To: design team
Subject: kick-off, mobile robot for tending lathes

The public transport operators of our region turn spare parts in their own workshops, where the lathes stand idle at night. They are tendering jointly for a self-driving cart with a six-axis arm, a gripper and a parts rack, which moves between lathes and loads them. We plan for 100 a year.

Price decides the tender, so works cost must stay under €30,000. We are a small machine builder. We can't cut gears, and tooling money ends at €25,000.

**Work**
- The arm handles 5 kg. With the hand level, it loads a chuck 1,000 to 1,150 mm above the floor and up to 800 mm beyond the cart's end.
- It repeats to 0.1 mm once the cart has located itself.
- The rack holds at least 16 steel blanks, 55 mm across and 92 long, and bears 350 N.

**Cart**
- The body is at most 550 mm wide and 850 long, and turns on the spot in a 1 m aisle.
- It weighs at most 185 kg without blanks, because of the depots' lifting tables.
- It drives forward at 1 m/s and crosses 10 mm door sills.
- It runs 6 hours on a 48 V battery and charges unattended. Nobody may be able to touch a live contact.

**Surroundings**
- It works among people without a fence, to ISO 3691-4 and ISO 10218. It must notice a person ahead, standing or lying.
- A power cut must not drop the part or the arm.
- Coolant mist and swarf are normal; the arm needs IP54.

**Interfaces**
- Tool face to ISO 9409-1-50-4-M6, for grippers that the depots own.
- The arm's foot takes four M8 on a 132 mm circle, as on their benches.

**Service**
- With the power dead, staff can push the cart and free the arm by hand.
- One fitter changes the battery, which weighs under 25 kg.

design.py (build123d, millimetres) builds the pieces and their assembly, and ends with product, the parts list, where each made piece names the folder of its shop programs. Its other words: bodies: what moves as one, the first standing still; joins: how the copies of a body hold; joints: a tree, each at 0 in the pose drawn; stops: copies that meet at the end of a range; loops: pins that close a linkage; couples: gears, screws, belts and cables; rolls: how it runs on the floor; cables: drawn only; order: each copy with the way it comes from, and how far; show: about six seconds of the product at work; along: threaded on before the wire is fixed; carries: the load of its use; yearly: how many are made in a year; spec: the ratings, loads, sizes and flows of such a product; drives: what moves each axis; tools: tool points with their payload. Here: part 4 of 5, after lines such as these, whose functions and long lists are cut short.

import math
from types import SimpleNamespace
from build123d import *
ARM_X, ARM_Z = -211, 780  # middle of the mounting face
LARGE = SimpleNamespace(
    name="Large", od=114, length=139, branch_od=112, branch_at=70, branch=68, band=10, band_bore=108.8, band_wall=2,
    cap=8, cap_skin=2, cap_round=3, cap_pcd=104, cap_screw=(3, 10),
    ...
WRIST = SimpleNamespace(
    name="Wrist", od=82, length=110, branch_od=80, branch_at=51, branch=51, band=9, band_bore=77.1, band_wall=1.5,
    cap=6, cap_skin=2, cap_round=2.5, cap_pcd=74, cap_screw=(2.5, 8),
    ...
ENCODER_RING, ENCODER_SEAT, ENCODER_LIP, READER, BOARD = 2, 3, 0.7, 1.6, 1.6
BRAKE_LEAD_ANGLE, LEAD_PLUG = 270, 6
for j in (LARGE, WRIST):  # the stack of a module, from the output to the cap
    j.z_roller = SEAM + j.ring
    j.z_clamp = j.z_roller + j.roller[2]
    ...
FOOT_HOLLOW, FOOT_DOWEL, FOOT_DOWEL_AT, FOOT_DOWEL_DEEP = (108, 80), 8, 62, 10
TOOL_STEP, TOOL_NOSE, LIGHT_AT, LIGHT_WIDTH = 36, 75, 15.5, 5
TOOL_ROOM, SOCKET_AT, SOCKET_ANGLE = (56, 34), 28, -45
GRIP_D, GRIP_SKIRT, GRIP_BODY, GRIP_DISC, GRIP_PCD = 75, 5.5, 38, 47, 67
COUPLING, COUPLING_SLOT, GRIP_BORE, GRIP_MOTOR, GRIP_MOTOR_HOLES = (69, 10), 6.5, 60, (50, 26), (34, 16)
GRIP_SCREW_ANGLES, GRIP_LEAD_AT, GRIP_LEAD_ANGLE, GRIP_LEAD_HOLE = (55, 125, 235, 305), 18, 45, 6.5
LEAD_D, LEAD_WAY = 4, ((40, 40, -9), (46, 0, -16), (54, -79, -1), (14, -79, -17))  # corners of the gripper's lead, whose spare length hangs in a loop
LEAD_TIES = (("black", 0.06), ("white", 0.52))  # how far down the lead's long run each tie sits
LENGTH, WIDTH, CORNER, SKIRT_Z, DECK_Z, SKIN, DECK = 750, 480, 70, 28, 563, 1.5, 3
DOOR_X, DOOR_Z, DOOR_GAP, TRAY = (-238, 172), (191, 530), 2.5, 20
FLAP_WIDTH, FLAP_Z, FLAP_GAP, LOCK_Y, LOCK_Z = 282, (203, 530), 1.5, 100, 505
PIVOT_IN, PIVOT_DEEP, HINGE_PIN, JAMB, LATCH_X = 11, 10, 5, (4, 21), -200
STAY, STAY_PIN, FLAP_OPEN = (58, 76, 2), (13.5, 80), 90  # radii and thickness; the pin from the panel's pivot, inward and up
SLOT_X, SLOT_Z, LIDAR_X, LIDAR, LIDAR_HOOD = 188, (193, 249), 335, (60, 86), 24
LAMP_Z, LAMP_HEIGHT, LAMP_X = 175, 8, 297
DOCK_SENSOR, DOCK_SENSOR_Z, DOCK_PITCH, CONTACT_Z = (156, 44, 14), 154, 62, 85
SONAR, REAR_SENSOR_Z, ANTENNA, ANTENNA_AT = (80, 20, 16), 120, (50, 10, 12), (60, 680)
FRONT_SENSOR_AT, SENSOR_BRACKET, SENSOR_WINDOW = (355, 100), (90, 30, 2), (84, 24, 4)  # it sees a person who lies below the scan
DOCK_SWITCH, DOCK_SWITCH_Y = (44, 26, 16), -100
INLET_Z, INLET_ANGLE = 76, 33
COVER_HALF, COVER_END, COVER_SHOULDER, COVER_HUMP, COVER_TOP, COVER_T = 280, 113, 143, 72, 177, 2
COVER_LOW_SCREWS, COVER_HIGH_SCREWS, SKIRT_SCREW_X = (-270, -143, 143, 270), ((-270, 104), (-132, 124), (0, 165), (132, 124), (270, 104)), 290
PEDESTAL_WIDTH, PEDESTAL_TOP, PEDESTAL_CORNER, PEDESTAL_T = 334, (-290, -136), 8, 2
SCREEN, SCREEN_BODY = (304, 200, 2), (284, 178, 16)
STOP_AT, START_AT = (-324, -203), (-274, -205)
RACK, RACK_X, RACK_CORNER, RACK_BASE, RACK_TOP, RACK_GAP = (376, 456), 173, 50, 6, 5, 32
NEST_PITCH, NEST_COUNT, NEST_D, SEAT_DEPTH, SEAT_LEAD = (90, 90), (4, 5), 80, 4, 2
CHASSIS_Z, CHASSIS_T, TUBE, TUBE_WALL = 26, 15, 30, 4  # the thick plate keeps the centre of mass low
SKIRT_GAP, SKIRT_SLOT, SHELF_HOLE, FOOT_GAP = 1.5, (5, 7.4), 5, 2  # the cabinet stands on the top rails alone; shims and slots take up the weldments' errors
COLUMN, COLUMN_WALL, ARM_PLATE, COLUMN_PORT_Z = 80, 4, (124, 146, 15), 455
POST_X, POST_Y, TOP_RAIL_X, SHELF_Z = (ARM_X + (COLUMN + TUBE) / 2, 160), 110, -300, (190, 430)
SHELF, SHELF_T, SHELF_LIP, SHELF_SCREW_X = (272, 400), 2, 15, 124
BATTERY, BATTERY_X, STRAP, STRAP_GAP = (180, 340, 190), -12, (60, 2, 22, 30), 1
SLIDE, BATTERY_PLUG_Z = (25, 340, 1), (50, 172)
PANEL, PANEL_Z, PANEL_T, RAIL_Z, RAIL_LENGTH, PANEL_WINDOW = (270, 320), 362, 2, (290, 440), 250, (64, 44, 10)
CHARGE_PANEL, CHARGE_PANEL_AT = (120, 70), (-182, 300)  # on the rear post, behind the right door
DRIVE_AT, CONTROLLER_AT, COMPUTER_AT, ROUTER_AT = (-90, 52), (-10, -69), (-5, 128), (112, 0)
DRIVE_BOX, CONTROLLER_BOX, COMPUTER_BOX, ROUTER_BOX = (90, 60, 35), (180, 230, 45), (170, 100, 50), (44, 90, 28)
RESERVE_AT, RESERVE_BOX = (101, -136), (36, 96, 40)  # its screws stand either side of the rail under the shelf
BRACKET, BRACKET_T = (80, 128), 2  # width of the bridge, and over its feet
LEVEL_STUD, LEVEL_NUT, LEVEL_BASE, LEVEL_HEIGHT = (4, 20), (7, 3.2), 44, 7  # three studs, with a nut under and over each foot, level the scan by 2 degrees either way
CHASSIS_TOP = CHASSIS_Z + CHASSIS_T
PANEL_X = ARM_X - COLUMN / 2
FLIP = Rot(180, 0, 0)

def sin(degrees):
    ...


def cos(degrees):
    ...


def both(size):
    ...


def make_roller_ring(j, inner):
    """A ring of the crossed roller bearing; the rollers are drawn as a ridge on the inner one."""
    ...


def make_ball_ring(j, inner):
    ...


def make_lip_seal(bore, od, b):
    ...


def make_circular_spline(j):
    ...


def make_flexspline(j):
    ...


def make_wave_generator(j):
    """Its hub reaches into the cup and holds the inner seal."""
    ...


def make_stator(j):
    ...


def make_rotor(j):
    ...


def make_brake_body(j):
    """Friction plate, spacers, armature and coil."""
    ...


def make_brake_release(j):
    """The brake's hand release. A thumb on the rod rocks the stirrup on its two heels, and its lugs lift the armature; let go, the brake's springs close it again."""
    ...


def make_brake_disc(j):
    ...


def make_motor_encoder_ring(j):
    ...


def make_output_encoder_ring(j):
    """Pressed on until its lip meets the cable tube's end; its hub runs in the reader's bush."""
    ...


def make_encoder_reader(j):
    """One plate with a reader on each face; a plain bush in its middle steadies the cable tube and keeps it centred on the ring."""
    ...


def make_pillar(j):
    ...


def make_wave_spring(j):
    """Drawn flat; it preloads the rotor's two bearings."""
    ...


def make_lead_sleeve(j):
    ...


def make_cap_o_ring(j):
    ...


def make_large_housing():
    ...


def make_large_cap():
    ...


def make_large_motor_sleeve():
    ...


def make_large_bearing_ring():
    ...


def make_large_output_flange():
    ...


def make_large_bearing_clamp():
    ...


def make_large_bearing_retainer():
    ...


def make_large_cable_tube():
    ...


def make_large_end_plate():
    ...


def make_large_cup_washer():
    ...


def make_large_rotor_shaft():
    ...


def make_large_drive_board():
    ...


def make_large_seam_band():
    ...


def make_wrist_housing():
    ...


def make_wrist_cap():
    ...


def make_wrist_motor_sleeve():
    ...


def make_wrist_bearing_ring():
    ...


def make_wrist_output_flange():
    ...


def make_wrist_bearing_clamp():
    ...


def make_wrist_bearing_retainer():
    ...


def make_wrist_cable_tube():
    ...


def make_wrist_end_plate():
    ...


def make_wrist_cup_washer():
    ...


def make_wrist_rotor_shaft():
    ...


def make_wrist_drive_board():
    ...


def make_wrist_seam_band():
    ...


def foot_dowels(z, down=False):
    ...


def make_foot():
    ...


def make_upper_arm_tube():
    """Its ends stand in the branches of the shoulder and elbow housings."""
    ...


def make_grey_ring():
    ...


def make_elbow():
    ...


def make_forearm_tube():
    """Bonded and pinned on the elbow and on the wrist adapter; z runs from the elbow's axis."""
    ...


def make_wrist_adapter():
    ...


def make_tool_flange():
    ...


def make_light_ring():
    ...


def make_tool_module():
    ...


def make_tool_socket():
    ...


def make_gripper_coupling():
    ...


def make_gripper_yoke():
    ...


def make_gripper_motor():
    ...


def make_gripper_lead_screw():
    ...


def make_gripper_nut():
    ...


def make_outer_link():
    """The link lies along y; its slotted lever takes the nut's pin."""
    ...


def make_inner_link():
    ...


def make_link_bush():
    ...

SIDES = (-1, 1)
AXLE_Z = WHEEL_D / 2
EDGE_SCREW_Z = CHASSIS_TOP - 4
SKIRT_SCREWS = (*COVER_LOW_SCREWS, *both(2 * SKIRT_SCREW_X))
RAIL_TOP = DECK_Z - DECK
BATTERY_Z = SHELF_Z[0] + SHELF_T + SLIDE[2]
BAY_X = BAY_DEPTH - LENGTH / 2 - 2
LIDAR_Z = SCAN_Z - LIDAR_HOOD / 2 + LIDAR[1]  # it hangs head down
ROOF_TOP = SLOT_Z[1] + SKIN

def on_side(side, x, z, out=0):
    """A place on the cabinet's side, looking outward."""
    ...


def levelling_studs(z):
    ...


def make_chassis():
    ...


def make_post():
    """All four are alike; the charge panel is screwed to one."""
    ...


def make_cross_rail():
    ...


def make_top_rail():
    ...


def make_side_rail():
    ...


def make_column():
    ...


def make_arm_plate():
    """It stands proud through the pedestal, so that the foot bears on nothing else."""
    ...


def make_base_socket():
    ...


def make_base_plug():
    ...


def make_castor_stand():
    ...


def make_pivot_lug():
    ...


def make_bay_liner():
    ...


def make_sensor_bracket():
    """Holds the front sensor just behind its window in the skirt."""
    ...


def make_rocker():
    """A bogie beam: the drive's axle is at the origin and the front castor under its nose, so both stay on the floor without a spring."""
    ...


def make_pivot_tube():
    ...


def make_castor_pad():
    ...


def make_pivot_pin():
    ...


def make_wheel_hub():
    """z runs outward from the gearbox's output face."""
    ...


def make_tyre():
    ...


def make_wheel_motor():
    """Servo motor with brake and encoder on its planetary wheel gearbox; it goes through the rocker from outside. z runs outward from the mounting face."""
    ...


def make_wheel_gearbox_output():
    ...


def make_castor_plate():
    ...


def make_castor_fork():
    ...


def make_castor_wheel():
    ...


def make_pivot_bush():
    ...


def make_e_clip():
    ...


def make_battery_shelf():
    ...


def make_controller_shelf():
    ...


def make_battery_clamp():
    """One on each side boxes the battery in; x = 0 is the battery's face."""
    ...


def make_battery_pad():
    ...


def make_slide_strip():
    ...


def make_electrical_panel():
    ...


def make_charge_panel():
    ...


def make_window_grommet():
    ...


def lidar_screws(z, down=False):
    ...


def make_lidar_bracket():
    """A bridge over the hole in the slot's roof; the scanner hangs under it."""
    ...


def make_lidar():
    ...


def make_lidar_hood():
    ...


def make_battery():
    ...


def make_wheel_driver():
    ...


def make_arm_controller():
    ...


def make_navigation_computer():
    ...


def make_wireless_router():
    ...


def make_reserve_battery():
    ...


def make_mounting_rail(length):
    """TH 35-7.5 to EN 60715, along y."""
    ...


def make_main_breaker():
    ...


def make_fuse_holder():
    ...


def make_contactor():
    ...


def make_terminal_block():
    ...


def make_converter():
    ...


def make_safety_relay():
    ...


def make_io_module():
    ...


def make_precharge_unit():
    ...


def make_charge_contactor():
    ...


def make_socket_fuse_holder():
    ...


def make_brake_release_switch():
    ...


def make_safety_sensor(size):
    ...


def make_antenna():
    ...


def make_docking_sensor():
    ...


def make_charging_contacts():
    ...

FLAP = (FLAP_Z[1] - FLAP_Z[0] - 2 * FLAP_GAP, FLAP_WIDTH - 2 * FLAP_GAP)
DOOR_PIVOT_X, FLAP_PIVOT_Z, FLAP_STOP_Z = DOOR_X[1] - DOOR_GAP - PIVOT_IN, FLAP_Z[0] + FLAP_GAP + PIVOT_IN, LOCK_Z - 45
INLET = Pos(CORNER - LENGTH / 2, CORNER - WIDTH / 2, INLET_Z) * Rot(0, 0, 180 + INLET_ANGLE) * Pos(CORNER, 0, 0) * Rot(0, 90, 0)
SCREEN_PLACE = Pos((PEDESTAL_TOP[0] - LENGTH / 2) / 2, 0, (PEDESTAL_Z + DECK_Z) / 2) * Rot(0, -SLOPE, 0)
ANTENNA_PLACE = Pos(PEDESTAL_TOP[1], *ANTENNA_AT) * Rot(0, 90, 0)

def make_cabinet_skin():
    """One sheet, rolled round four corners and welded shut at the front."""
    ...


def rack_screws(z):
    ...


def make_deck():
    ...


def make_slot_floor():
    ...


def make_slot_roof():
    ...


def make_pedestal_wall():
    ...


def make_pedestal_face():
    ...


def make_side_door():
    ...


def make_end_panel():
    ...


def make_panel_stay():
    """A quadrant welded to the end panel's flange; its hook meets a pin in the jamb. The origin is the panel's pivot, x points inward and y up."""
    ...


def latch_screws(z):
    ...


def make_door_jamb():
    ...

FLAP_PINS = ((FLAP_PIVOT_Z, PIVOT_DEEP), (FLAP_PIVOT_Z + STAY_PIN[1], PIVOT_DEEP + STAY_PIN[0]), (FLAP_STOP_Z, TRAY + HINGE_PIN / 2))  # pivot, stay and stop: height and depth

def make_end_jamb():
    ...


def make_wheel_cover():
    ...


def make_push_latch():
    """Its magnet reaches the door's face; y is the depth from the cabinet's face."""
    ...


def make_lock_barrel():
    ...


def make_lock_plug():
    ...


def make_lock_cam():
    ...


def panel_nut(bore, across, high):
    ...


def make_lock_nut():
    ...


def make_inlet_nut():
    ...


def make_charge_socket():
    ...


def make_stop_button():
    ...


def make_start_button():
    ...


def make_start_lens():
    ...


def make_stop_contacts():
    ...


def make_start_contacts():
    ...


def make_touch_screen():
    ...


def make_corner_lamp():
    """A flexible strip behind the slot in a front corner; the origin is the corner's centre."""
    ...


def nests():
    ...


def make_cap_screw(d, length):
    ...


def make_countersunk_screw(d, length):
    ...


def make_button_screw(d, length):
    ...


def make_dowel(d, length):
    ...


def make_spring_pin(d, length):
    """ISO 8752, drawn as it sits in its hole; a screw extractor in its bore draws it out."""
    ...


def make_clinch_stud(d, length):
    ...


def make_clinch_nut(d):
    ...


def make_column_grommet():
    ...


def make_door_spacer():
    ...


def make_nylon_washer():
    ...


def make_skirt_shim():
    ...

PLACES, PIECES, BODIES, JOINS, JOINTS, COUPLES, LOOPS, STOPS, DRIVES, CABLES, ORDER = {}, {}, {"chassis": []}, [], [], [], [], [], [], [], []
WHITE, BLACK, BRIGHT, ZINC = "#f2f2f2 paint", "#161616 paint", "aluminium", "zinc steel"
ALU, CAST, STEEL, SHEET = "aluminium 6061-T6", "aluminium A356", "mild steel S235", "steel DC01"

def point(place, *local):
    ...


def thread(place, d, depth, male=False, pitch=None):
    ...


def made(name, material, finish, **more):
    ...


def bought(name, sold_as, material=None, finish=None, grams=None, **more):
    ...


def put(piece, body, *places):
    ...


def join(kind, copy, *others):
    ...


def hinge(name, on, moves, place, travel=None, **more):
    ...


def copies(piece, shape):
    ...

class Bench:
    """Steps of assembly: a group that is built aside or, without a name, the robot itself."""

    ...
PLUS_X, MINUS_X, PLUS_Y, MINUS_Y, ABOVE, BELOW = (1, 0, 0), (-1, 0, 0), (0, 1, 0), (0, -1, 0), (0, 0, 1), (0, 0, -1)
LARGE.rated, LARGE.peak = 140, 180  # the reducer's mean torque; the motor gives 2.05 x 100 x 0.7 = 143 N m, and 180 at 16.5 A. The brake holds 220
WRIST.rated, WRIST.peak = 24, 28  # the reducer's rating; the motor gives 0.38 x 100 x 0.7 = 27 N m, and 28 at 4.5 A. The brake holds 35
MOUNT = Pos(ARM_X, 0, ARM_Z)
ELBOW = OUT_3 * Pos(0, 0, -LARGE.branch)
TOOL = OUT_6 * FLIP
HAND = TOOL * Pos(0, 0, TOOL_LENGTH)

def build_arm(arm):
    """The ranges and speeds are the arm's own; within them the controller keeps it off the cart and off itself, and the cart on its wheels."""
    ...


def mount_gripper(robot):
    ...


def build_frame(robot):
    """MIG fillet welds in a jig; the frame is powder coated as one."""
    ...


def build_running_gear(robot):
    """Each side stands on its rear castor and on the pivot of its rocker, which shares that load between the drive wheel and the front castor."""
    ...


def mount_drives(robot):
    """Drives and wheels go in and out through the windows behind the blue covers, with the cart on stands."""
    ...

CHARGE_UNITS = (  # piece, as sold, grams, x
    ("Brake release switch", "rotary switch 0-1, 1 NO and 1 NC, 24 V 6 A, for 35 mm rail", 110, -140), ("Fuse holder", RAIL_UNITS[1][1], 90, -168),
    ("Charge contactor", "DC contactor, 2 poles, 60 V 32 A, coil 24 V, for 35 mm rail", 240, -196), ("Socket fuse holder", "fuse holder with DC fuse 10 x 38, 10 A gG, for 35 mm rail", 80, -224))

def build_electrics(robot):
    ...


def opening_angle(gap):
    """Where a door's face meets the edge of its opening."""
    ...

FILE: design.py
def build_cabinet():
    """TIG welded, ground flush and powder coated as one."""
    hood = Bench("cabinet")
    skin = hood.fit(made("Cabinet skin", SHEET, WHITE), "chassis", Pos())

    def weld(piece, place, to, side, travel=40, material=SHEET):
        name = put(made(piece, material, WHITE), "chassis", place)[0]
        hood.step([name], list(side), travel)
        join("weld", name, *to)
        return name

    floor = weld("Slot floor", Pos(0, 0, SLOT_Z[0]), [skin], BELOW, 180)
    roof = weld("Slot roof", Pos(0, 0, SLOT_Z[0]), [skin, floor], ABOVE, 380)
    inward = {side: Pos(0, side * WIDTH / 2, 0) * Rot(90 + 90 * side, 0, 0) for side in SIDES}  # y is the depth behind each side
    for side in SIDES:
        for z in (DOOR_Z[0] - JAMB[0] / 2, DOOR_Z[1] + JAMB[0] / 2):
            weld("Door jamb", Pos(0, 0, z) * inward[side], [skin], (0, -side, 0), material=STEEL)
        weld("End jamb", Plane((-LENGTH / 2, side * (FLAP_WIDTH + JAMB[0]) / 2, 0), x_dir=ABOVE, z_dir=PLUS_Y).location, [skin], PLUS_X, material=STEEL)
    top = Bench("deck")
    deck = top.fit(made("Deck", SHEET, WHITE), "chassis", Pos())
    top.clinch(5, deck, [Pos(RACK_X, 0) * p for p in rack_screws(RAIL_TOP)])
    hood.take(top, ABOVE, 40)
    join("weld", deck, skin)
    wall = weld("Pedestal wall", Pos(), [deck], ABOVE)
    face = weld("Pedestal face", Pos(), [deck, wall], ABOVE)
    stud, nut = bought("Clinch stud M{}x{}".format(*LEVEL_STUD), "STUD M{}x{}".format(*LEVEL_STUD)), bought(f"Nut M{LEVEL_STUD[0]}", f"ISO4032 M{LEVEL_STUD[0]}", finish=ZINC)
    for name in hood.fit_all(stud, "chassis", levelling_studs(SLOT_Z[1]), 25, BELOW):
        join("press", name, roof)
    hood.fit_all(nut, "chassis", levelling_studs(ROOF_TOP + LEVEL_HEIGHT - LEVEL_NUT[1]), 20)
    scanner, seat = Bench("lidar"), Pos(LIDAR_X, 0, LIDAR_Z)
    scanner.fit(made("Lidar bracket", "aluminium 5052-H32", BRIGHT), "chassis", Pos(LIDAR_X, 0, ROOF_TOP + LEVEL_HEIGHT))
    lidar = "safety laser scanner 270 degrees, 24 V 4 W, eight switched protective fields to 4 m on two OSSD outputs, 25 m of navigation data by Ethernet"
    scanner.step(put(bought("Lidar", lidar, "aluminium A380", "#4a6ea8 paint", 220, threads=[thread(p, 4, 9) for p in lidar_screws(0, True)]), "chassis", seat * FLIP)
                 + put(bought("Lidar hood", lidar, "PC", "#1c2230 plastic", 30), "chassis", seat * FLIP * Pos(0, 0, LIDAR[1] - LIDAR_HOOD)), list(BELOW), 30)
    scanner.screw("ISO4762", 4, 10, "chassis", [seat * p for p in lidar_screws(BRACKET_T)])
    hood.take(scanner, path=[[0, 0, 80], [-300, 0, 0], [0, -330, 0]])
    hood.fit_all(nut, "chassis", levelling_studs(ROOF_TOP + LEVEL_HEIGHT + BRACKET_T), 20)
    join("glue", hood.fit(bought("Antenna", "flat self-adhesive WLAN antenna 2.4 and 5 GHz, with lead", "ABS", "white plastic", 30), "chassis", ANTENNA_PLACE, ABOVE, 20), wall)
    washer, spacer = bought("Nylon washer", "NYLON M5"), bought("Door spacer", "spacer washer 5.3 x 10 x 2.4, nylon", "PA6", "black plastic", 0.2)
    for side in SIDES:
        hood.clinch(4, skin, [on_side(side, *at, -SKIN) for at in COVER_HIGH_SCREWS])
        corner = Pos(LENGTH / 2 - CORNER, side * (WIDTH / 2 - CORNER), LAMP_Z) * Rot(0, 0, 45 * side - 45)
        join("glue", hood.fit(bought("Corner lamp", "flexible LED signal strip 24 V 1 W, smoked", "silicone", "#151515 plastic", 12), "chassis", corner, (-0.707, -0.707, 0), 12), skin)

    for side, name in zip(SIDES, ("right door", "left door")):
        latch_place = Pos(LATCH_X, side * WIDTH / 2, DOOR_Z[1]) * Rot(0, 0, 90 + 90 * side)
        latch = hood.fit(bought("Push latch", "magnetic push latch, 30 N", "ABS", "black plastic", 12), "chassis", latch_place, BELOW, 20)
        hood.screw("ISO4762", 3, 16, "chassis", [latch_place * Pos(-LATCH_X, 0) * p * FLIP for p in latch_screws(-13)])
        door = hood.fit(made("Side door", SHEET, WHITE), name, on_side(side, sum(DOOR_X) / 2, sum(DOOR_Z) / 2) * FLIP, BELOW, 30)
        axis = Pos(DOOR_PIVOT_X, side * (WIDTH / 2 - PIVOT_DEEP), 0)
        for k, edge in enumerate((axis * Pos(0, 0, DOOR_Z[0]), axis * Pos(0, 0, DOOR_Z[1]) * FLIP)):
            for piece, level in ((washer, 0), (washer, 1)) if k else ((spacer, 0),):  # the door stands on a spacer; washers above it set its play
                hood.step(put(piece, "chassis", edge * Pos(0, 0, level)), [0, side, 0], 20)
            join("press", hood.dowel(HINGE_PIN, 10, "chassis", [edge * Pos(0, 0, 10 - JAMB[0])])[0], f"Door jamb-{side + 2 + k}")
        hinge(name, "chassis", name, axis * Rot(90 + 90 * side, 0, 0), (0, opening_angle(DOOR_GAP)), holds_by="hand")  # shut, the latch's magnet holds it
        STOPS.extend([{"joint": name, "at": 0, "between": [door, latch]}, {"joint": name, "at": opening_angle(DOOR_GAP), "between": [door, skin]}])

    flap, panel_place = Bench("end panel"), Pos(-LENGTH / 2, 0, sum(FLAP_Z) / 2) * Rot(0, 90, 0)
    panel = flap.fit(made("End panel", SHEET, WHITE), "end panel", panel_place)
    stays = [flap.fit(made("Panel stay", SHEET, WHITE), "end panel", Pos(PIVOT_DEEP - LENGTH / 2, y, FLAP_PIVOT_Z) * Rot(90, 0, 0), PLUS_X, 30) for y in both(FLAP[1] - 2 * SKIN - STAY[2])]
    join("weld", panel, *stays)
    lock = "quarter-turn cam lock 16 x 23, cam 45"
    for side, name in zip(SIDES, ("right lock", "left lock")):
        at = Pos(-LENGTH / 2, side * LOCK_Y, LOCK_Z) * Rot(0, 90, 0) * Rot(0, 0, 90 - 90 * side)
        barrel = put(bought("Lock barrel", lock, "zinc", "black", 22, threads=[thread(Pos(0, 0, 20), 16, 20, True, 1)]), "end panel", at)
        flap.step(barrel + put(bought("Lock plug", lock, "zinc", "black", 10), name, at), list(MINUS_X), 35)
        flap.fit(bought("Lock nut", lock, "brass C360", "nickel", 4, threads=[thread(Pos(0, 0, 3.5), 16, 3.5, pitch=1)]), "end panel", at * Pos(0, 0, SKIN), ABOVE, 30)
        hinge(name, "end panel", name, at, sorted((0, -90 * side)), holds_by="hand")  # the lock's own detent holds it
    hood.take(flap, path=[[-32, 0, 0], [0, 0, 22], [-100, 0, 0]])
    for k, (side, name) in enumerate(zip(SIDES, ("right lock", "left lock")), 1):
        edge = Pos(PIVOT_DEEP - LENGTH / 2, side * FLAP_WIDTH / 2, FLAP_PIVOT_Z) * Rot(90 * side, 0, 0)
        hood.step(put(washer, "chassis", edge), list(MINUS_X), 20)
        pins = hood.dowel(HINGE_PIN, 10, "chassis", [Pos(deep - PIVOT_DEEP, 0, z - FLAP_PIVOT_Z) * edge * Pos(0, 0, 10 - JAMB[0]) for z, deep in FLAP_PINS])
        for pin in pins:
            join("press", pin, f"End jamb-{k}")
        cam = hood.fit(bought("Lock cam", lock, SHEET, ZINC, 12), name, PLACES["Lock plug"][k - 1], ABOVE, 12)
        join("press", cam, f"Lock plug-{k}")  # on a square, under the lock's own screw
    hinge("end panel", "chassis", "end panel", Pos(PIVOT_DEEP - LENGTH / 2, 0, FLAP_PIVOT_Z) * Rot(90, 0, 0), (0, FLAP_OPEN), holds_by="hand", after={"right lock": 90, "left lock": -90})
    STOPS.extend([{"joint": "end panel", "at": 0, "between": [panel, pins[2]]}, {"joint": "end panel", "at": FLAP_OPEN, "between": [stays[1], pins[1]]}])

    barrel_thread, block_thread = [thread(Pos(0, 0, 0), 22, 18, True, 1)], [thread(Pos(), 22, 18 - DECK, pitch=1)]
    start, stop = "industrial push button 22 mm, momentary, raised, 1 NO, lit 24 V", "emergency stop button 22 mm, 40 mm head, twist release, 2 NC, 24 V 6 A"
    hood.fit(bought("Stop button", stop, "PA6", "#a01420 plastic", 35, threads=barrel_thread), "chassis", Pos(*STOP_AT, DECK_Z), ABOVE, 25)
    hood.step(put(bought("Start button", start, "PA6", "black plastic", 18, threads=barrel_thread), "chassis", Pos(*START_AT, DECK_Z))
              + put(bought("Start lens", start, "PC", "#e6cdd2 plastic", 4), "chassis", Pos(*START_AT, DECK_Z)), list(ABOVE), 25)
    for piece, sold_as, at in (("Stop contacts", stop, STOP_AT), ("Start contacts", start, START_AT)):
        hood.fit(bought(piece, sold_as, "PA6 V0", "black plastic", 30, threads=block_thread), "chassis", Pos(*at, RAIL_TOP), BELOW, 25)
    socket = "round charging socket 22 mm with cap, sunk female contacts, finger-safe with the cap off, 60 V 10 A"
    hood.fit(bought("Charge socket", socket, "PA6-GF30 V0", "black plastic", 25, threads=[thread(Pos(), 22, 22, True, 1)]), "chassis", INLET, ABOVE, 30)
    hood.fit(bought("Inlet nut", socket, "brass C360", "nickel", 6, threads=[thread(Pos(0, 0, 4), 22, 4, pitch=1)]), "chassis", INLET * Pos(0, 0, math.sqrt((CORNER - SKIN) ** 2 - 13 ** 2) - CORNER) * FLIP, ABOVE, 25)
    join("glue", hood.fit(bought("Touch screen", "panel touch screen 11.6 inch, 24 V 12 W, on a bonded gasket", "glass", "#fbfbfb plastic", 1100), "chassis", SCREEN_PLACE, ABOVE, 25), face)
    return hood


def build_rack(robot):
    base, top = Pos(RACK_X, 0, DECK_Z), RACK_BASE + RACK_GAP
    plate = robot.fit(made("Rack base", ALU, "black anodised aluminium"), "chassis", base, ABOVE, 20)
    robot.fit_all(bought("Rack pillar", "aluminium spacer 5.3 x 10 x 32, black", ALU, "black anodised aluminium", 5), "chassis", [base * p for p in rack_screws(RACK_BASE)], 20)
    robot.fit(made("Rack top", ALU, "black anodised aluminium"), "chassis", base * Pos(0, 0, top), ABOVE, 20)
    robot.screw("ISO7380", 5, 50, "chassis", [base * p for p in rack_screws(top + RACK_TOP)])
    seats = [[base * Pos(*at, RACK_BASE - SEAT_DEPTH) for at in row] for row in nests()]
    blank = bought("Blank", "workpiece: sawn and faced aluminium blank 55 x 92", ALU, "polished aluminium", 590, prop=True)
    for name in (*robot.fit_all(blank, "chassis", seats[1][:4] + seats[3][1:4], 60), robot.fit(made("Cup", "acetal (POM)", "#1c1c1c plastic"), "chassis", seats[1][4], ABOVE, 60)):
        join("rests", name, plate)
    robot.fit(blank, "next blank", seats[3][0], ABOVE, 60)
    JOINTS.append({"name": "next blank", "type": "slide", "on": "chassis", "moves": "next blank", "at": point(seats[3][0]), "axis": list(ABOVE), "range": [0, 60], "loose": True})


def build_robot():
    robot = Bench()
    build_frame(robot)
    build_running_gear(robot)
    build_electrics(robot)
    robot.take(build_cabinet(), ABOVE, 780)
    mount_drives(robot)
    shim = bought("Skirt shim", "self-adhesive shim washer 4.3 x 12, nylon, 1.5 or as thick as the gap", "PA6", "black plastic", 0.2)
    for side in SIDES:
        shims = put(shim, "chassis", *[on_side(side, x, EDGE_SCREW_Z, -SKIN - SKIRT_GAP) for x in SKIRT_SCREWS])
        robot.step(shims, list(BELOW), 20)
        for name in shims:
            join("glue", name, "Chassis-1")
        robot.screw("ISO7380", 4, 10, "chassis", [on_side(side, x, EDGE_SCREW_Z) for x in both(2 * SKIRT_SCREW_X)], black=True)
        robot.fit(made("Wheel cover", "aluminium 5052-H32", "#0a78dc paint"), "chassis", Pos(0, side * (WIDTH + COVER_T) / 2, 0) * Rot(90, 0, 0), (0, 0, -side), 15)
        low = [on_side(side, x, EDGE_SCREW_Z, COVER_T) for x in COVER_LOW_SCREWS]
        robot.screw("ISO7380", 4, 12, "chassis", [low[0], low[3], *[on_side(side, *at, COVER_T) for at in COVER_HIGH_SCREWS]])
        robot.screw("ISO7380", 4, 12, "chassis", low[1:3], black=True)
    for pin in robot.dowel(FOOT_DOWEL, 18, "chassis", [MOUNT * p for p in foot_dowels(8)]):
        join("press", pin, "Arm plate-1")
    modules = build_arm(robot)
    mount_gripper(robot)
    build_rack(robot)
    return modules


MODULES = build_robot()

# ================================================================ Cables
# Supply rails
#   48 V: battery (51.2 V, 60 A) > main breaker 32 A > fuse 25 A > two contactors in series > terminal block > arm controller (20 A, 30 A for 5 s) and wheel drivers (12 A each).
#     These leads are 4 mm2. The cart travels only with the arm stowed, so the two loads don't add up.
#     A large motor at its rating draws 11.4 A; J2 and J3 together, lifting 5 kg at full reach and speed, 17 A; with J1, the wrists and the brakes, 27 A for a second.
#     The precharge unit bridges the contactors through 47 ohm before they close, and is off while they are open.
#   24 V: converter (5 A, fed behind the fuse) > safety relay, I/O module, arm controller's logic, navigation computer; the computer feeds router and screen.
#   12 V and 3.3 V: made on each joint's drive board. 24 V at the tool (1.5 A): made by the tool module.
#   Charge: battery's charge plug > fuse 25 A > charge contactor > charging contacts (20 A); from behind that fuse > fuse 10 A > capped socket (8 A).
#     The safety relay closes the charge contactor only while the dock switch reads the dock's tag, so the contacts are dead whenever they are uncovered.
# Drivers and inputs
#   J1 to J6: the joint's own drive board, reached by the trunk (48 V and CAN), which runs from the base socket from board to board through the hollow shafts.
#     The bus ends in 120 ohm at the arm controller and at the tool module.
#     To the elbow it has FEP cores of 2.5 mm2 and 30 A plugs. Beyond, it has 0.5 mm2 and 6.5 A plugs for the 5.3 A of the wrists and the tool:
#     a 6.3 A fuse behind each of a wrist board's two trunk sockets limits their load, whichever socket is fed, and the controller's electronic fuse cuts a short.
#     Each board has a motor lead (large 13 A, 16.5 A for seconds, on a 30 A plug; wrist 4.2 A and 4.5 A on an 8 A plug), a brake lead (48 V, 0.15 A) and an encoder lead (3.3 V).
#     Every plug passes the tube or the open notch on its lead's way, so finished leads are fitted.
#   Gripper: its motor's own driver, by the black lead from the tool socket. It draws 1.25 A at most, as the driver chops and gives full torque only near standstill.
#   Ring lamp: tool module.
#   Wheels: one driver each, with a motor cable and an encoder and brake cable; CAN from the I/O module.
#   Battery: reports its state of charge, temperature and faults by CAN, through the I/O module, to the computer, which sends the cart to its dock.
#   Safety relay: takes the stop and start buttons, the brake release switch, the drivers' safe slow and standstill outputs,
#     and the OSSD pairs of the scanner, the front and rear sensors and the dock switch, all of which it feeds.
#     Stop button: the drives ramp down, then it cuts the wheel drivers' torque and the arm controller's safety inputs and drops both contactors; all brakes then close.
#     A field that is entered stops the wheels alone, and slows the arm to 250 mm/s. The computer asks for a field through the I/O module, and the relay grants
#     short fields only under the drivers' safe slow speed (0.1 m/s), mutes the rear one for the last 0.3 m to a dock or machine, and heeds none that faces a machine at standstill.
#     The drivers' safe speed limit holds the cart to 0.3 m/s backward and in turns on the spot, where the scanner doesn't see.
#   Scanner's data, screen, router, arm controller: navigation computer. Antenna: router. Docking sensor and corner lamps: I/O module. There is no fan.
# Rescue, with the stop button pressed and the 48 V bus dead
#   Cart: the brake release switch behind the right door puts the reserve battery's 24 V on the wheel drivers' release inputs, and on no other brake; its second contact keeps the drives off.
#     The two wheel brakes draw 0.67 A, which the reserve battery gives for 1.8 hours, even when the cart's own battery is flat.
#   Arm: one joint at a time, without power. With the link held or propped and the joint's cap off, a thumb on the red rod lifts that brake; let go, it closes.
# Limits on the cart, held by the controllers' safe speed and torque functions
#   Tool and elbow 1 m/s at most, so 180 deg/s is reached only within 320 of an axis. With 5 kg at full reach J1 accelerates at 90 deg/s2, which the tyres hold at a friction of 0.56,
#   and J2 at 180 deg/s2, which leaves 80 N m before a wheel lifts. If power fails at 1 m/s, the brakes lift a wheel by 2 at most, and the cart then locates itself anew.
#   The cart brakes at 1.5 m/s2 in service and 3 m/s2 at the drives' rating; with a full rack the rear castors would lift at 3.5 m/s2.
# Cores and screens are drawn as one round cable, without the plugs of the cart's harness and the ties that hold each lead beside its socket
POWER, SIGNAL, NETWORK = "#d06a14 rubber", "#77797c rubber", "#2f7d46 rubber"
BEND = 3.1  # radius of a cable's bends, in diameters
PLUGGED = 3  # how far a lead goes into its socket


def on(body, frame, *corners):
    return [(body, Vector(point(frame, *corner))) for corner in corners]


def cable(d, finish, route):
    """A cable along straight runs between corners, each corner rounded."""
    ways = [(b[1] - a[1]).normalized() for a, b in zip(route, route[1:])]
    through = [(*route[0], ways[0])]
    for (body, corner, *own), before, after in zip(route[1:], ways, ways[1:]):
        back = 0 if own else BEND * d * math.tan(math.radians(before.get_angle(after) / 2))
        through += [(body, corner - before * back, before), (body, corner + after * back, after)] if back > 0.01 else [(body, corner, own[0] if own else after)]
    through.append((*route[-1], ways[-1]))
    CABLES.append({"d": d, "finish": finish, "through": [[body, [round(v, 2) for v in at], [round(v, 4) for v in toward]] for body, at, toward in through]})


def slack_turn(m):
    """A loose turn and a half in a joint's cable tube, which winds and unwinds with the joint."""
    low, high, points = m.j.z_tube, m.j.z_board - BEND * m.j.cable, []
    swell = lambda t: m.j.twist * sin(180 * t) ** 2
    at = lambda t: Vector(point(m.case, swell(t) * cos(540 * t), swell(t) * sin(540 * t), low + (high - low) * t))
    for k in range(9):
        points.append((m.housed, at(k / 8), (at(k / 8 + 0.005) - at(k / 8 - 0.005)).normalized()))
    return points


def backward(route):
    return [(body, corner, *[-toward for toward in own]) for body, corner, *own in route[::-1]]


def wire_arm():
    def by_tube(m):
        """From the output's side up the cable tube to the board."""
        z = m.j.z_board + BOARD + m.j.plug_height
        return slack_turn(m) + on(m.housed, m.case, (0, 0, z), (-m.j.inner_plug - PLUGGED, 0, z))

    def by_branch(m):
        """From the board down beside the motor and out of the side branch."""
        j, z, beside = m.j, m.j.z_board + BOARD + m.j.plug_height, m.j.sleeve / 2 + 0.6 * m.j.cable
        return on(m.housed, m.case, (j.outer_plug - PLUGGED, 0, z), (j.rim / 2 - 0.8 * j.cable, 0, z), (beside, 0, j.z_brake - 2), (beside, 0, j.branch_at))

    m1, m2, m3, m4, m5, m6 = MODULES
    cable(LARGE.cable, SIGNAL, on("chassis", Pos(), (CONTROLLER_AT[0] - CONTROLLER_BOX[0] / 2, 0, COLUMN_PORT_Z), (ARM_X, 0, COLUMN_PORT_Z), (ARM_X, 0, ARM_Z - 22)))
    for route in (on("chassis", MOUNT, (0, 0, 42)) + by_tube(m1), by_branch(m1) + by_tube(m2), by_branch(m2) + backward(by_branch(m3))):
        cable(LARGE.cable, SIGNAL, route)
    elbow = on("forearm", ELBOW, (0, 0, 25), (25, 0, 0))
    tool = on("tool", TOOL, (0, 0, TOOL_ROOM[1] - 11))
    for m, onward in ((m3, elbow + backward(by_branch(m4))), (m4, backward(by_branch(m5))), (m5, backward(by_branch(m6))), (m6, tool)):
        cable(WRIST.cable, SIGNAL, backward(by_tube(m)) + onward)
    for m in MODULES:
        j, top, plug = m.j, m.j.z_board + BOARD + 2.5, m.j.z_board + BOARD + m.j.plug_height
        notch, gap = m.case * Rot(0, 0, BRAKE_LEAD_ANGLE), j.brake[0] / 2 + 4
        cable(j.motor_lead, POWER, on(m.housed, m.case * Pos(0, j.lead_y), (j.lead_x, 0, j.z_stator + j.stator[2] + j.coil - 0.5), (j.lead_x, 0, plug), (-j.motor_plug - 2 * PLUGGED, 0, plug)))
        cable(1.4, "black rubber", on(m.housed, notch, (j.brake[0] / 2, 1, j.z_brake + j.brake[1] - 2), (gap + 0.6, 1, j.z_brake + j.brake[1] - 2), (gap + 0.6, 1, top), (gap + 0.6, LEAD_PLUG, top)))
        cable(1.2, SIGNAL, on(m.housed, notch, (j.bearing[0] / 2 + 8, -1, j.z_reader + 1), (gap, -1, j.z_reader + 1), (gap, -1, top), (gap, -LEAD_PLUG, top)))
    cable(3, SIGNAL, on("tool", TOOL * Rot(0, 0, SOCKET_ANGLE), (8, 0, SOCKET_AT), (WRIST.branch_od / 2 - 10, 0, SOCKET_AT)))
    lamp = LIGHT_AT + LIGHT_WIDTH / 2
    for finish, apart in (("#b02020 rubber", 0.7), ("black rubber", -0.7)):
        cable(1.2, finish, on("tool", TOOL * Rot(0, 0, SOCKET_ANGLE + 180), (WRIST.branch_od / 2 - 2, apart, lamp), (22, apart, lamp), (14, apart, SOCKET_AT), (8, apart, SOCKET_AT)))
    outlet = on("tool", HAND * Rot(0, 0, GRIP_LEAD_ANGLE), (GRIP_MOTOR[0] / 2, 0, GRIP_LEAD_AT), (GRIP_D / 2 + 15, 0, GRIP_LEAD_AT))
    ties = [corner for colour, _ in LEAD_TIES for corner in on("tool", PLACES[f"Cable tie {colour}"][0], (0, 0, -1.5), (0, 0, 0), (0, 0, 1.5))]
    cable(LEAD_D, "black rubber", outlet + on("tool", HAND, *LEAD_WAY[:2]) + ties + on("tool", HAND, *LEAD_WAY[2:]) + on("tool", PLACES["Tool plug"][0], (0, 28, 16), (0, 18, 16)))

def wire_cart():
    def fixed(d, finish, *corners):
        cable(d, finish, on("chassis", Pos(), *corners))

    back, mid, front = (PANEL_X - PANEL_T - depth for depth in (16, 30, 44))  # three rows of terminals on the rail units
    (low_under, low_over), (high_under, high_over) = ((z - 42, z + 42) for z in RAIL_Z)
    duct, lane = sum(RAIL_Z) / 2, ARM_X + 11
    plugs, plug_y, behind, shelf = BATTERY_X - BATTERY[0] / 2 + 4, -BATTERY[1] / 2 - 8, POST_X[0] + TUBE / 2 + 12, SHELF_Z[1] + SHELF_T
    charge, load = (BATTERY_Z + z for z in BATTERY_PLUG_Z)
    controller, computer = CONTROLLER_AT[0] - CONTROLLER_BOX[0] / 2, COMPUTER_AT[0] - COMPUTER_BOX[0] / 2
    computer_front, driver_top = computer + COMPUTER_BOX[0], CHASSIS_TOP + DRIVE_BOX[2]

    def bridge(d, finish, x, z, reach, start, end):
        fixed(d, finish, (x, start, z), (x, start, z + reach), (x, end, z + reach), (x, end, z))

    fixed(9, POWER, (plugs, plug_y, load), (behind, plug_y, load), (behind, 82, load), (mid, 82, load), (mid, 82, high_under))
    bridge(6, POWER, mid, high_over, 22, 94, 56)
    bridge(6, POWER, front, high_under, -22, 56, 18)
    bridge(6, POWER, mid, high_over, 22, 22, -20)
    bridge(6, POWER, mid, high_under, -22, -14, -54)
    fixed(7, POWER, (mid, -96, high_under), (mid, -96, duct + 8), (lane - 25, -96, duct + 8), (lane, -82, duct + 8), (lane, -82, shelf + 22), (controller, -82, shelf + 22))
    fixed(6, POWER, (back, 56, high_under), (back, 56, low_over))
    bridge(4, POWER, front, low_under, -16, 60, 28)
    bridge(4, POWER, front, low_under, -16, -28, -64)
    fixed(4, POWER, (back, 68, low_over), (back, 68, duct - 14), (lane, 68, duct - 14), (lane, 68, shelf + 12), (lane + 60, 86, shelf + 12), (computer, 86, shelf + 12))
    fixed(3, POWER, (back, 52, low_under), (back, 52, low_under - 12), (back, -44, low_under - 12), (back, -44, low_under))
    fixed(3, POWER, (mid, -47, low_over), (mid, -47, duct - 20), (mid, -66, duct - 2), (mid, -66, high_under))
    bridge(2, SIGNAL, mid, low_under, -9, -47, -61)
    fixed(3, POWER, (computer, 150, shelf + 12), (computer - 20, 150, shelf + 12), (computer - 20, 14, shelf + 12), (controller, 14, shelf + 12))
    fixed(3, SIGNAL, (front, -62, low_over), (front, -62, duct - 16), (front, -28, duct - 16), (front, -28, high_under))
    fixed(3, SIGNAL, (back, -62, low_over), (back, -62, duct - 16), (back, 30, duct - 16), (back, 30, high_under))
    fixed(3, SIGNAL, (back, -70, low_over), (back, -70, duct - 16), (lane + 16, -70, duct - 16), (lane + 16, -70, shelf + 10), (controller, -70, shelf + 10))
    for (x, y), row, terminal in ((STOP_AT, front, -98), (START_AT, mid, -88)):
        fixed(4, SIGNAL, (x, y, RAIL_TOP - 46), (x, y, duct - 14), (row, -125, duct - 14), (row, terminal, duct - 14), (row, terminal, low_over))
    fixed(4, NETWORK, (mid, 20, low_over), (mid, 20, duct - 6), (mid, 50, duct - 6), (lane - 14, 50, duct - 6), (lane - 14, 50, shelf + 26), (lane + 60, 84, shelf + 26), (computer, 84, shelf + 26))
    fixed(5, NETWORK, (computer, 130, shelf + 30), (computer - 28, 130, shelf + 30), (computer - 28, 30, shelf + 36), (controller, 30, shelf + 36))
    fixed(4, NETWORK, (computer_front, 110, shelf + 14), (ROUTER_AT[0], 110, shelf + 14), (ROUTER_AT[0], ROUTER_BOX[1] / 2, shelf + 14))
    scanner, riser = (LIDAR_X - LIDAR[0] / 2, LIDAR_Z - 11), POST_X[1] - 5
    fixed(5, NETWORK, (scanner[0], 10, scanner[1]), (riser, 10, scanner[1]), (riser, 86, shelf - 100), (riser, 86, shelf + 32), (computer_front, 86, shelf + 32))
    fixed(4, SIGNAL, (scanner[0], -10, scanner[1]), (riser, -10, scanner[1]), (riser, -50, shelf - 34), (behind - 20, -50, shelf - 34), (lane - 16, -50, duct + 12),
          (back - 7, -50, duct + 12), (back - 7, -76, duct - 4), (back - 7, -76, low_over))
    fixed(3, "black rubber", (PEDESTAL_TOP[1] - 10, *ANTENNA_AT), (lane + 16, *ANTENNA_AT), (lane + 16, ANTENNA_AT[0], shelf + 70), (ROUTER_AT[0], 20, shelf + 70), (ROUTER_AT[0], 20, shelf + ROUTER_BOX[2]))
    screen = on("chassis", SCREEN_PLACE, (0, 66, -SCREEN_BODY[2]), (0, 66, -110))
    cable(5, NETWORK, screen + on("chassis", Pos(0, 0, shelf + 40), (lane - 20, 66, 0), (lane + 60, 84, 0), (computer, 84, 0)))

    for side, name, feed in zip(SIDES, ("right", "left"), (-60, -80)):
        y, over, run = side * DRIVE_AT[1], 136 + 6 * side, lane + 5 * side - 12
        fixed(6, POWER, (front, feed, high_under), (front, feed, duct - 2), (run, feed, duct - 2), (run, feed, over), (lane + 45, feed, over), (DRIVE_AT[0] - 20, y, over), (DRIVE_AT[0] - 20, y, driver_top))
        for d, finish, u in ((5, POWER, side * 28), (4, SIGNAL, side * 42)):
            cable(d, finish, on(f"{name} rocker", Pos(), (0, u, AXLE_Z + 37), (0, u, AXLE_Z + 62)) + on("chassis", Pos(), (DRIVE_AT[0] + 32, u, AXLE_Z + 62), (DRIVE_AT[0] + 32, u, driver_top)))
        lamp = side * (WIDTH / 2 - SKIN - 1.8)
        for finish, apart in (("#b02020 rubber", 1.2), ("black rubber", -1.2)):
            fixed(1.8, finish, (LAMP_X - 4, lamp, LAMP_Z + apart), (LAMP_X - 30, lamp, LAMP_Z + apart), (LAMP_X - 60, side * 88, 152 + apart), (mid - apart, side * 88, 152 + apart),
                  (mid - apart, side * 30, 200), (mid - apart, side * 30, low_under))
    for finish, terminal, y, z, x in ((NETWORK, -8, -48, 112, DRIVE_AT[0] - 38), (SIGNAL, -76, -72, 104, DRIVE_AT[0] + 6)):  # CAN; safe torque off and the drivers' safe outputs
        fixed(4, finish, (back, terminal, low_under), (back, terminal, 200), (back, y, z), (x, y, z), (x, y, driver_top))
        bridge(4, finish, x, driver_top, 18, -35, 35)
    fixed(4, SIGNAL, (BAY_X, 0, REAR_SENSOR_Z), (front - 12, 0, REAR_SENSOR_Z), (front - 12, -88, 215), (front - 12, -88, low_under))
    fixed(4.5, SIGNAL, (BAY_X, DOCK_PITCH / 2, DOCK_SENSOR_Z), (front, DOCK_PITCH / 2, DOCK_SENSOR_Z), (front, 10, 200), (front, 10, low_under))
    fixed(4, SIGNAL, (BAY_X, DOCK_SWITCH_Y, CONTACT_Z), (front - 12, DOCK_SWITCH_Y, CONTACT_Z), (front - 12, DOCK_SWITCH_Y, low_under))
    nose_x, nose_z = FRONT_SENSOR_AT
    fixed(4, SIGNAL, (nose_x, 0, nose_z), (nose_x - 50, 0, nose_z), (POST_X[1], -70, 152), (lane - 36, -70, 152), (mid, -88, 196), (mid, -88, low_under))
    bridge(3, SIGNAL, mid - 7, low_under, -24, -18, -78)  # the computer's requests for a field

    inner, middle, outer = (-POST_Y - TUBE / 2 - PANEL_T - depth for depth in (16, 30, 46))  # three rows of terminals on the charge panel
    (switch, fuse, contactor, socket_fuse), under, over = (unit[3] for unit in CHARGE_UNITS), CHARGE_PANEL_AT[1] - 42, CHARGE_PANEL_AT[1] + 42
    fixed(7, POWER, (plugs, plug_y + 4, charge - 8), (fuse, outer, charge - 8), (fuse, outer, under))
    for d, row, to in ((6, outer, contactor - 10), (5, middle, socket_fuse)):
        fixed(d, POWER, (fuse, row, over), (fuse, row, over + 20), (to, row, over + 20), (to, row, over))
    fixed(7, POWER, (BAY_X, -DOCK_PITCH / 2, CONTACT_Z), (front, -DOCK_PITCH / 2, CONTACT_Z), (lane + 12, -104, CONTACT_Z), (lane + 12, -104, 200), (contactor, outer, 200), (contactor, outer, under))
    cable(5.5, POWER, on("chassis", INLET, (-11, 0, -15), (INLET_Z - 140, 0, -15)) + on("chassis", Pos(), (socket_fuse, outer, 140), (socket_fuse, outer, under)))
    fixed(3, SIGNAL, (contactor, inner, under), (contactor, inner, low_under - 14), (back, inner, low_under - 14), (back, -99, low_under - 14), (back, -99, low_under))
    fixed(4, SIGNAL, (switch, middle, under), (switch, middle, low_under - 26), (back, middle, low_under - 26), (back, -88, low_under - 26), (back, -88, low_under))
    release = DRIVE_AT[0] - 6  # the drivers' release inputs
    fixed(4, POWER, (switch - 8, inner, under), (switch - 8, inner, 124), (release, inner, 124), (release, -60, 124), (release, -60, driver_top))
    bridge(4, POWER, release, driver_top, 18, -35, 35)
    fixed(3, POWER, (switch - 8, middle, over), (switch - 8, middle, shelf + 58), (RESERVE_AT[0], middle, shelf + 58), (RESERVE_AT[0], middle, shelf + RESERVE_BOX[2]))  # from the reserve battery
    data = load - 9  # the battery's CAN lead leaves its load plug under the power pair
    fixed(3, NETWORK, (plugs, plug_y, data), (behind, plug_y, data), (behind, 92, data), (front, 92, data), (front, 28, data), (front, 28, low_over))


wire_arm()
wire_cart()


if __name__ == "__main__":
    assembly = Compound(children=[
        *copies("Chassis", make_chassis()),  # Chassis
        *copies("Bay liner", make_bay_liner()),  # Bay liner
        *copies("Pivot lug", make_pivot_lug()),  # Pivot lug
        *copies("Castor stand", make_castor_stand()),  # Castor stand
        *copies("Column", make_column()),  # Column
        *copies("Arm plate", make_arm_plate()),  # Arm plate
        *copies("Post", make_post()),  # Post
        *copies("Side rail", make_side_rail()),  # Side rail
        *copies("Cross rail", make_cross_rail()),  # Cross rail
        *copies("Top rail", make_top_rail()),  # Top rail
        *copies("Rocker", make_rocker()),  # Rocker
        *copies("Pivot tube", make_pivot_tube()),  # Pivot tube
        *copies("Castor pad", make_castor_pad()),  # Castor pad
        *copies("Pivot bush", make_pivot_bush()),  # Pivot bush
        *copies("Pivot pin", make_pivot_pin()),  # Pivot pin
        *copies("E-clip", make_e_clip()),  # E-clip
        *copies("Castor plate", make_castor_plate()),  # Castor plate
        *copies("Castor fork", make_castor_fork()),  # Castor fork
        *copies("Castor wheel", make_castor_wheel()),  # Castor wheel
        *copies("Button screw M8x12", make_button_screw(8, 12)),  # Button screw M8x12
        *copies("Column grommet", make_column_grommet()),  # Column grommet
        *copies("Wheel driver", make_wheel_driver()),  # Wheel driver
        *copies("Button screw M4x10", make_button_screw(4, 10)),  # Button screw M4x10
        *copies("Clinch nut M4", make_clinch_nut(4)),  # Clinch nut M4
        *copies("Rear sensor", make_safety_sensor(SONAR)),  # Rear sensor
        *copies("Front sensor", make_safety_sensor(SONAR)),  # Front sensor
        *copies("Sensor bracket", make_sensor_bracket()),  # Sensor bracket
        *copies("Dock switch", make_safety_sensor(DOCK_SWITCH)),  # Dock switch
        *copies("Button screw M4x20 black", make_button_screw(4, 20)),  # Button screw M4x20 black
        *copies("Docking sensor", make_docking_sensor()),  # Docking sensor
        *copies("Button screw M4x20", make_button_screw(4, 20)),  # Button screw M4x20
        *copies("Charging contacts", make_charging_contacts()),  # Charging contacts
        *copies("Button screw M4x12", make_button_screw(4, 12)),  # Button screw M4x12
        *copies("Battery shelf", make_battery_shelf()),  # Battery shelf
        *copies("Slide strip", make_slide_strip()),  # Slide strip
        *copies("Button screw M4x8", make_button_screw(4, 8)),  # Button screw M4x8
        *copies("Battery clamp", make_battery_clamp()),  # Battery clamp
        *copies("Battery pad", make_battery_pad()),  # Battery pad
        *copies("Battery", make_battery()),  # Battery
        *copies("Controller shelf", make_controller_shelf()),  # Controller shelf
        *copies("Arm controller", make_arm_controller()),  # Arm controller
        *copies("Navigation computer", make_navigation_computer()),  # Navigation computer
        *copies("Wireless router", make_wireless_router()),  # Wireless router
        *copies("Reserve battery", make_reserve_battery()),  # Reserve battery
        *copies("Electrical panel", make_electrical_panel()),  # Electrical panel
        *copies("Window grommet", make_window_grommet()),  # Window grommet
        *copies("Mounting rail", make_mounting_rail(RAIL_LENGTH)),  # Mounting rail
        *copies("Main breaker", make_main_breaker()),  # Main breaker
        *copies("Fuse holder", make_fuse_holder()),  # Fuse holder
        *copies("Contactor", make_contactor()),  # Contactor
        *copies("Terminal block", make_terminal_block()),  # Terminal block
        *copies("Converter", make_converter()),  # Converter
        *copies("IO module", make_io_module()),  # IO module
        *copies("Safety relay", make_safety_relay()),  # Safety relay
        *copies("Precharge unit", make_precharge_unit()),  # Precharge unit
        *copies("Charge panel", make_charge_panel()),  # Charge panel
        *copies("Short mounting rail", make_mounting_rail(CHARGE_PANEL[0])),  # Short mounting rail
        *copies("Brake release switch", make_brake_release_switch()),  # Brake release switch
        *copies("Charge contactor", make_charge_contactor()),  # Charge contactor
        *copies("Socket fuse holder", make_socket_fuse_holder()),  # Socket fuse holder
        *copies("Cabinet skin", make_cabinet_skin()),  # Cabinet skin
        *copies("Slot floor", make_slot_floor()),  # Slot floor
        *copies("Slot roof", make_slot_roof()),  # Slot roof
        *copies("Door jamb", make_door_jamb()),  # Door jamb
        *copies("End jamb", make_end_jamb()),  # End jamb
        *copies("Deck", make_deck()),  # Deck
        *copies("Clinch nut M5", make_clinch_nut(5)),  # Clinch nut M5
        *copies("Pedestal wall", make_pedestal_wall()),  # Pedestal wall
        *copies("Pedestal face", make_pedestal_face()),  # Pedestal face
        *copies("Clinch stud M4x20", make_clinch_stud(*LEVEL_STUD)),  # Clinch stud M4x20
        *copies("Nut M4", panel_nut(LEVEL_STUD[0], *LEVEL_NUT)),  # Nut M4
        *copies("Lidar bracket", make_lidar_bracket()),  # Lidar bracket
        *copies("Lidar", make_lidar()),  # Lidar
        *copies("Lidar hood", make_lidar_hood()),  # Lidar hood
        *copies("Cap screw M4x10", make_cap_screw(4, 10)),  # Cap screw M4x10
        *copies("Antenna", make_antenna()),  # Antenna
        *copies("Corner lamp", make_corner_lamp()),  # Corner lamp
        *copies("Push latch", make_push_latch()),  # Push latch
        *copies("Cap screw M3x16", make_cap_screw(3, 16)),  # Cap screw M3x16
        *copies("Side door", make_side_door()),  # Side door
        *copies("Door spacer", make_door_spacer()),  # Door spacer
        *copies("Dowel 5x10", make_dowel(5, 10)),  # Dowel 5x10
        *copies("Nylon washer", make_nylon_washer()),  # Nylon washer
        *copies("End panel", make_end_panel()),  # End panel
        *copies("Panel stay", make_panel_stay()),  # Panel stay
        *copies("Lock barrel", make_lock_barrel()),  # Lock barrel
        *copies("Lock plug", make_lock_plug()),  # Lock plug
        *copies("Lock nut", make_lock_nut()),  # Lock nut
        *copies("Lock cam", make_lock_cam()),  # Lock cam
        *copies("Stop button", make_stop_button()),  # Stop button
        *copies("Start button", make_start_button()),  # Start button
        *copies("Start lens", make_start_lens()),  # Start lens
        *copies("Stop contacts", make_stop_contacts()),  # Stop contacts
        *copies("Start contacts", make_start_contacts()),  # Start contacts
        *copies("Charge socket", make_charge_socket()),  # Charge socket
        *copies("Inlet nut", make_inlet_nut()),  # Inlet nut
        *copies("Touch screen", make_touch_screen()),  # Touch screen
        *copies("Wheel motor", make_wheel_motor()),  # Wheel motor
        *copies("Wheel gearbox output", make_wheel_gearbox_output()),  # Wheel gearbox output
        *copies("Cap screw M6x20", make_cap_screw(6, 20)),  # Cap screw M6x20
        *copies("Wheel hub", make_wheel_hub()),  # Wheel hub
        *copies("Tyre", make_tyre()),  # Tyre
        *copies("Skirt shim", make_skirt_shim()),  # Skirt shim
        *copies("Button screw M4x10 black", make_button_screw(4, 10)),  # Button screw M4x10 black
        *copies("Wheel cover", make_wheel_cover()),  # Wheel cover
        *copies("Button screw M4x12 black", make_button_screw(4, 12)),  # Button screw M4x12 black
        *copies("Dowel 8x18", make_dowel(8, 18)),  # Dowel 8x18
        *copies("Large rotor shaft", make_large_rotor_shaft()),  # Large rotor shaft
        *copies("Large rotor", make_rotor(LARGE)),  # Large rotor
        *copies("Large ball bearing inner ring", make_ball_ring(LARGE, True)),  # Large ball bearing inner ring
        *copies("Large ball bearing outer ring", make_ball_ring(LARGE, False)),  # Large ball bearing outer ring
        *copies("Large output flange", make_large_output_flange()),  # Large output flange
        *copies("Large cable tube", make_large_cable_tube()),  # Large cable tube
        *copies("Large bearing ring", make_large_bearing_ring()),  # Large bearing ring
        *copies("Large lip seal", make_lip_seal(*LARGE.seal)),  # Large lip seal
        *copies("Large roller bearing inner ring", make_roller_ring(LARGE, True)),  # Large roller bearing inner ring
        *copies("Large roller bearing outer ring", make_roller_ring(LARGE, False)),  # Large roller bearing outer ring
        *copies("Large bearing clamp", make_large_bearing_clamp()),  # Large bearing clamp
        *copies("Countersunk screw M4x12", make_countersunk_screw(4, 12)),  # Countersunk screw M4x12
        *copies("Spring pin 3x10", make_spring_pin(3, 10)),  # Spring pin 3x10
        *copies("Large flexspline", make_flexspline(LARGE)),  # Large flexspline
        *copies("Large cup washer", make_large_cup_washer()),  # Large cup washer
        *copies("Cap screw M5x16", make_cap_screw(5, 16)),  # Cap screw M5x16
        *copies("Large motor sleeve", make_large_motor_sleeve()),  # Large motor sleeve
        *copies("Large stator", make_stator(LARGE)),  # Large stator
        *copies("Large bearing retainer", make_large_bearing_retainer()),  # Large bearing retainer
        *copies("Large wave spring", make_wave_spring(LARGE)),  # Large wave spring
        *copies("Large end plate", make_large_end_plate()),  # Large end plate
        *copies("Large lead sleeve", make_lead_sleeve(LARGE)),  # Large lead sleeve
        *copies("Large pillar", make_pillar(LARGE)),  # Large pillar
        *copies("Large wave generator", make_wave_generator(LARGE)),  # Large wave generator
        *copies("Large tube seal", make_lip_seal(*LARGE.tube_seal)),  # Large tube seal
        *copies("Large circular spline", make_circular_spline(LARGE)),  # Large circular spline
        *copies("Cap screw M4x16", make_cap_screw(4, 16)),  # Cap screw M4x16
        *copies("Large brake body", make_brake_body(LARGE)),  # Large brake body
        *copies("Large brake disc", make_brake_disc(LARGE)),  # Large brake disc
        *copies("Large brake release", make_brake_release(LARGE)),  # Large brake release
        *copies("Large motor encoder ring", make_motor_encoder_ring(LARGE)),  # Large motor encoder ring
        *copies("Large housing", make_large_housing()),  # Large housing
        *copies("Cap screw M3x25", make_cap_screw(3, 25)),  # Cap screw M3x25
        *copies("Large encoder reader", make_encoder_reader(LARGE)),  # Large encoder reader
        *copies("Large output encoder ring", make_output_encoder_ring(LARGE)),  # Large output encoder ring
        *copies("Large drive board", make_large_drive_board()),  # Large drive board
        *copies("Cap screw M3x12", make_cap_screw(3, 12)),  # Cap screw M3x12
        *copies("Wrist rotor shaft", make_wrist_rotor_shaft()),  # Wrist rotor shaft
        *copies("Wrist rotor", make_rotor(WRIST)),  # Wrist rotor
        *copies("Wrist ball bearing inner ring", make_ball_ring(WRIST, True)),  # Wrist ball bearing inner ring
        *copies("Wrist ball bearing outer ring", make_ball_ring(WRIST, False)),  # Wrist ball bearing outer ring
        *copies("Wrist output flange", make_wrist_output_flange()),  # Wrist output flange
        *copies("Wrist cable tube", make_wrist_cable_tube()),  # Wrist cable tube
        *copies("Wrist bearing ring", make_wrist_bearing_ring()),  # Wrist bearing ring
        *copies("Wrist lip seal", make_lip_seal(*WRIST.seal)),  # Wrist lip seal
        *copies("Wrist roller bearing inner ring", make_roller_ring(WRIST, True)),  # Wrist roller bearing inner ring
        *copies("Wrist roller bearing outer ring", make_roller_ring(WRIST, False)),  # Wrist roller bearing outer ring
        *copies("Wrist bearing clamp", make_wrist_bearing_clamp()),  # Wrist bearing clamp
        *copies("Countersunk screw M3x10", make_countersunk_screw(3, 10)),  # Countersunk screw M3x10
        *copies("Wrist flexspline", make_flexspline(WRIST)),  # Wrist flexspline
        *copies("Wrist cup washer", make_wrist_cup_washer()),  # Wrist cup washer
        *copies("Cap screw M4x12", make_cap_screw(4, 12)),  # Cap screw M4x12
        *copies("Wrist motor sleeve", make_wrist_motor_sleeve()),  # Wrist motor sleeve
        *copies("Wrist stator", make_stator(WRIST)),  # Wrist stator
        *copies("Wrist bearing retainer", make_wrist_bearing_retainer()),  # Wrist bearing retainer
        *copies("Countersunk screw M2x8", make_countersunk_screw(2, 8)),  # Countersunk screw M2x8
        *copies("Wrist wave spring", make_wave_spring(WRIST)),  # Wrist wave spring
        *copies("Wrist end plate", make_wrist_end_plate()),  # Wrist end plate
        *copies("Wrist lead sleeve", make_lead_sleeve(WRIST)),  # Wrist lead sleeve
        *copies("Wrist pillar", make_pillar(WRIST)),  # Wrist pillar
        *copies("Wrist wave generator", make_wave_generator(WRIST)),  # Wrist wave generator
        *copies("Wrist tube seal", make_lip_seal(*WRIST.tube_seal)),  # Wrist tube seal
        *copies("Wrist circular spline", make_circular_spline(WRIST)),  # Wrist circular spline
        *copies("Wrist brake body", make_brake_body(WRIST)),  # Wrist brake body
        *copies("Wrist brake disc", make_brake_disc(WRIST)),  # Wrist brake disc
        *copies("Wrist brake release", make_brake_release(WRIST)),  # Wrist brake release
        *copies("Cap screw M2.5x14", make_cap_screw(2.5, 14)),  # Cap screw M2.5x14
        *copies("Wrist motor encoder ring", make_motor_encoder_ring(WRIST)),  # Wrist motor encoder ring
        *copies("Wrist housing", make_wrist_housing()),  # Wrist housing
        *copies("Cap screw M2.5x20", make_cap_screw(2.5, 20)),  # Cap screw M2.5x20
        *copies("Wrist encoder reader", make_encoder_reader(WRIST)),  # Wrist encoder reader
        *copies("Wrist output encoder ring", make_output_encoder_ring(WRIST)),  # Wrist output encoder ring
        *copies("Wrist drive board", make_wrist_drive_board()),  # Wrist drive board
        *copies("Cap screw M2.5x12", make_cap_screw(2.5, 12)),  # Cap screw M2.5x12
        *copies("Base socket", make_base_socket()),  # Base socket
        *copies("Cap screw M3x8", make_cap_screw(3, 8)),  # Cap screw M3x8
        *copies("Base plug", make_base_plug()),  # Base plug
        *copies("Foot", make_foot()),  # Foot
        *copies("Cap screw M8x30", make_cap_screw(8, 30)),  # Cap screw M8x30
        *copies("Spring pin 5x20", make_spring_pin(5, 20)),  # Spring pin 5x20
        *copies("Countersunk screw M4x20", make_countersunk_screw(4, 20)),  # Countersunk screw M4x20
        *copies("Large seam band", make_large_seam_band()),  # Large seam band
        *copies("Upper arm tube", make_upper_arm_tube()),  # Upper arm tube
        *copies("Grey ring", make_grey_ring()),  # Grey ring
        *copies("Elbow", make_elbow()),  # Elbow
        *copies("Forearm tube", make_forearm_tube()),  # Forearm tube
        *copies("Wrist adapter", make_wrist_adapter()),  # Wrist adapter
        *copies("Dowel 4x8", make_dowel(4, 8)),  # Dowel 4x8
        *copies("Spring pin 4x16", make_spring_pin(4, 16)),  # Spring pin 4x16
        *copies("Countersunk screw M3x14", make_countersunk_screw(3, 14)),  # Countersunk screw M3x14
        *copies("Wrist seam band", make_wrist_seam_band()),  # Wrist seam band
        *copies("Tool flange", make_tool_flange()),  # Tool flange
        *copies("Tool module", make_tool_module()),  # Tool module
        *copies("Cap screw M3x6", make_cap_screw(3, 6)),  # Cap screw M3x6
        *copies("Tool socket", make_tool_socket()),  # Tool socket
        *copies("Light ring", make_light_ring()),  # Light ring
        *copies("Large cap", make_large_cap()),  # Large cap
        *copies("Large cap O-ring", make_cap_o_ring(LARGE)),  # Large cap O-ring
        *copies("Cap screw M3x10", make_cap_screw(3, 10)),  # Cap screw M3x10
        *copies("Wrist cap", make_wrist_cap()),  # Wrist cap
        *copies("Wrist cap O-ring", make_cap_o_ring(WRIST)),  # Wrist cap O-ring
        *copies("Cap screw M2.5x8", make_cap_screw(2.5, 8)),  # Cap screw M2.5x8
        *copies("Dowel 6x12", make_dowel(6, 12)),  # Dowel 6x12
        *copies("Gripper coupling", make_gripper_coupling()),  # Gripper coupling
        *copies("Cap screw M6x12", make_cap_screw(6, 12)),  # Cap screw M6x12
        *copies("Gripper yoke", make_gripper_yoke()),  # Gripper yoke
        *copies("Link bush", make_link_bush()),  # Link bush
        *copies("Gripper motor", make_gripper_motor()),  # Gripper motor
        *copies("Gripper lead screw", make_gripper_lead_screw()),  # Gripper lead screw
        *copies("Gripper nut", make_gripper_nut()),  # Gripper nut
        *copies("Dowel 4x28", make_dowel(4, 28)),  # Dowel 4x28
        *copies("Outer link", make_outer_link()),  # Outer link
        *copies("Inner link", make_inner_link()),  # Inner link
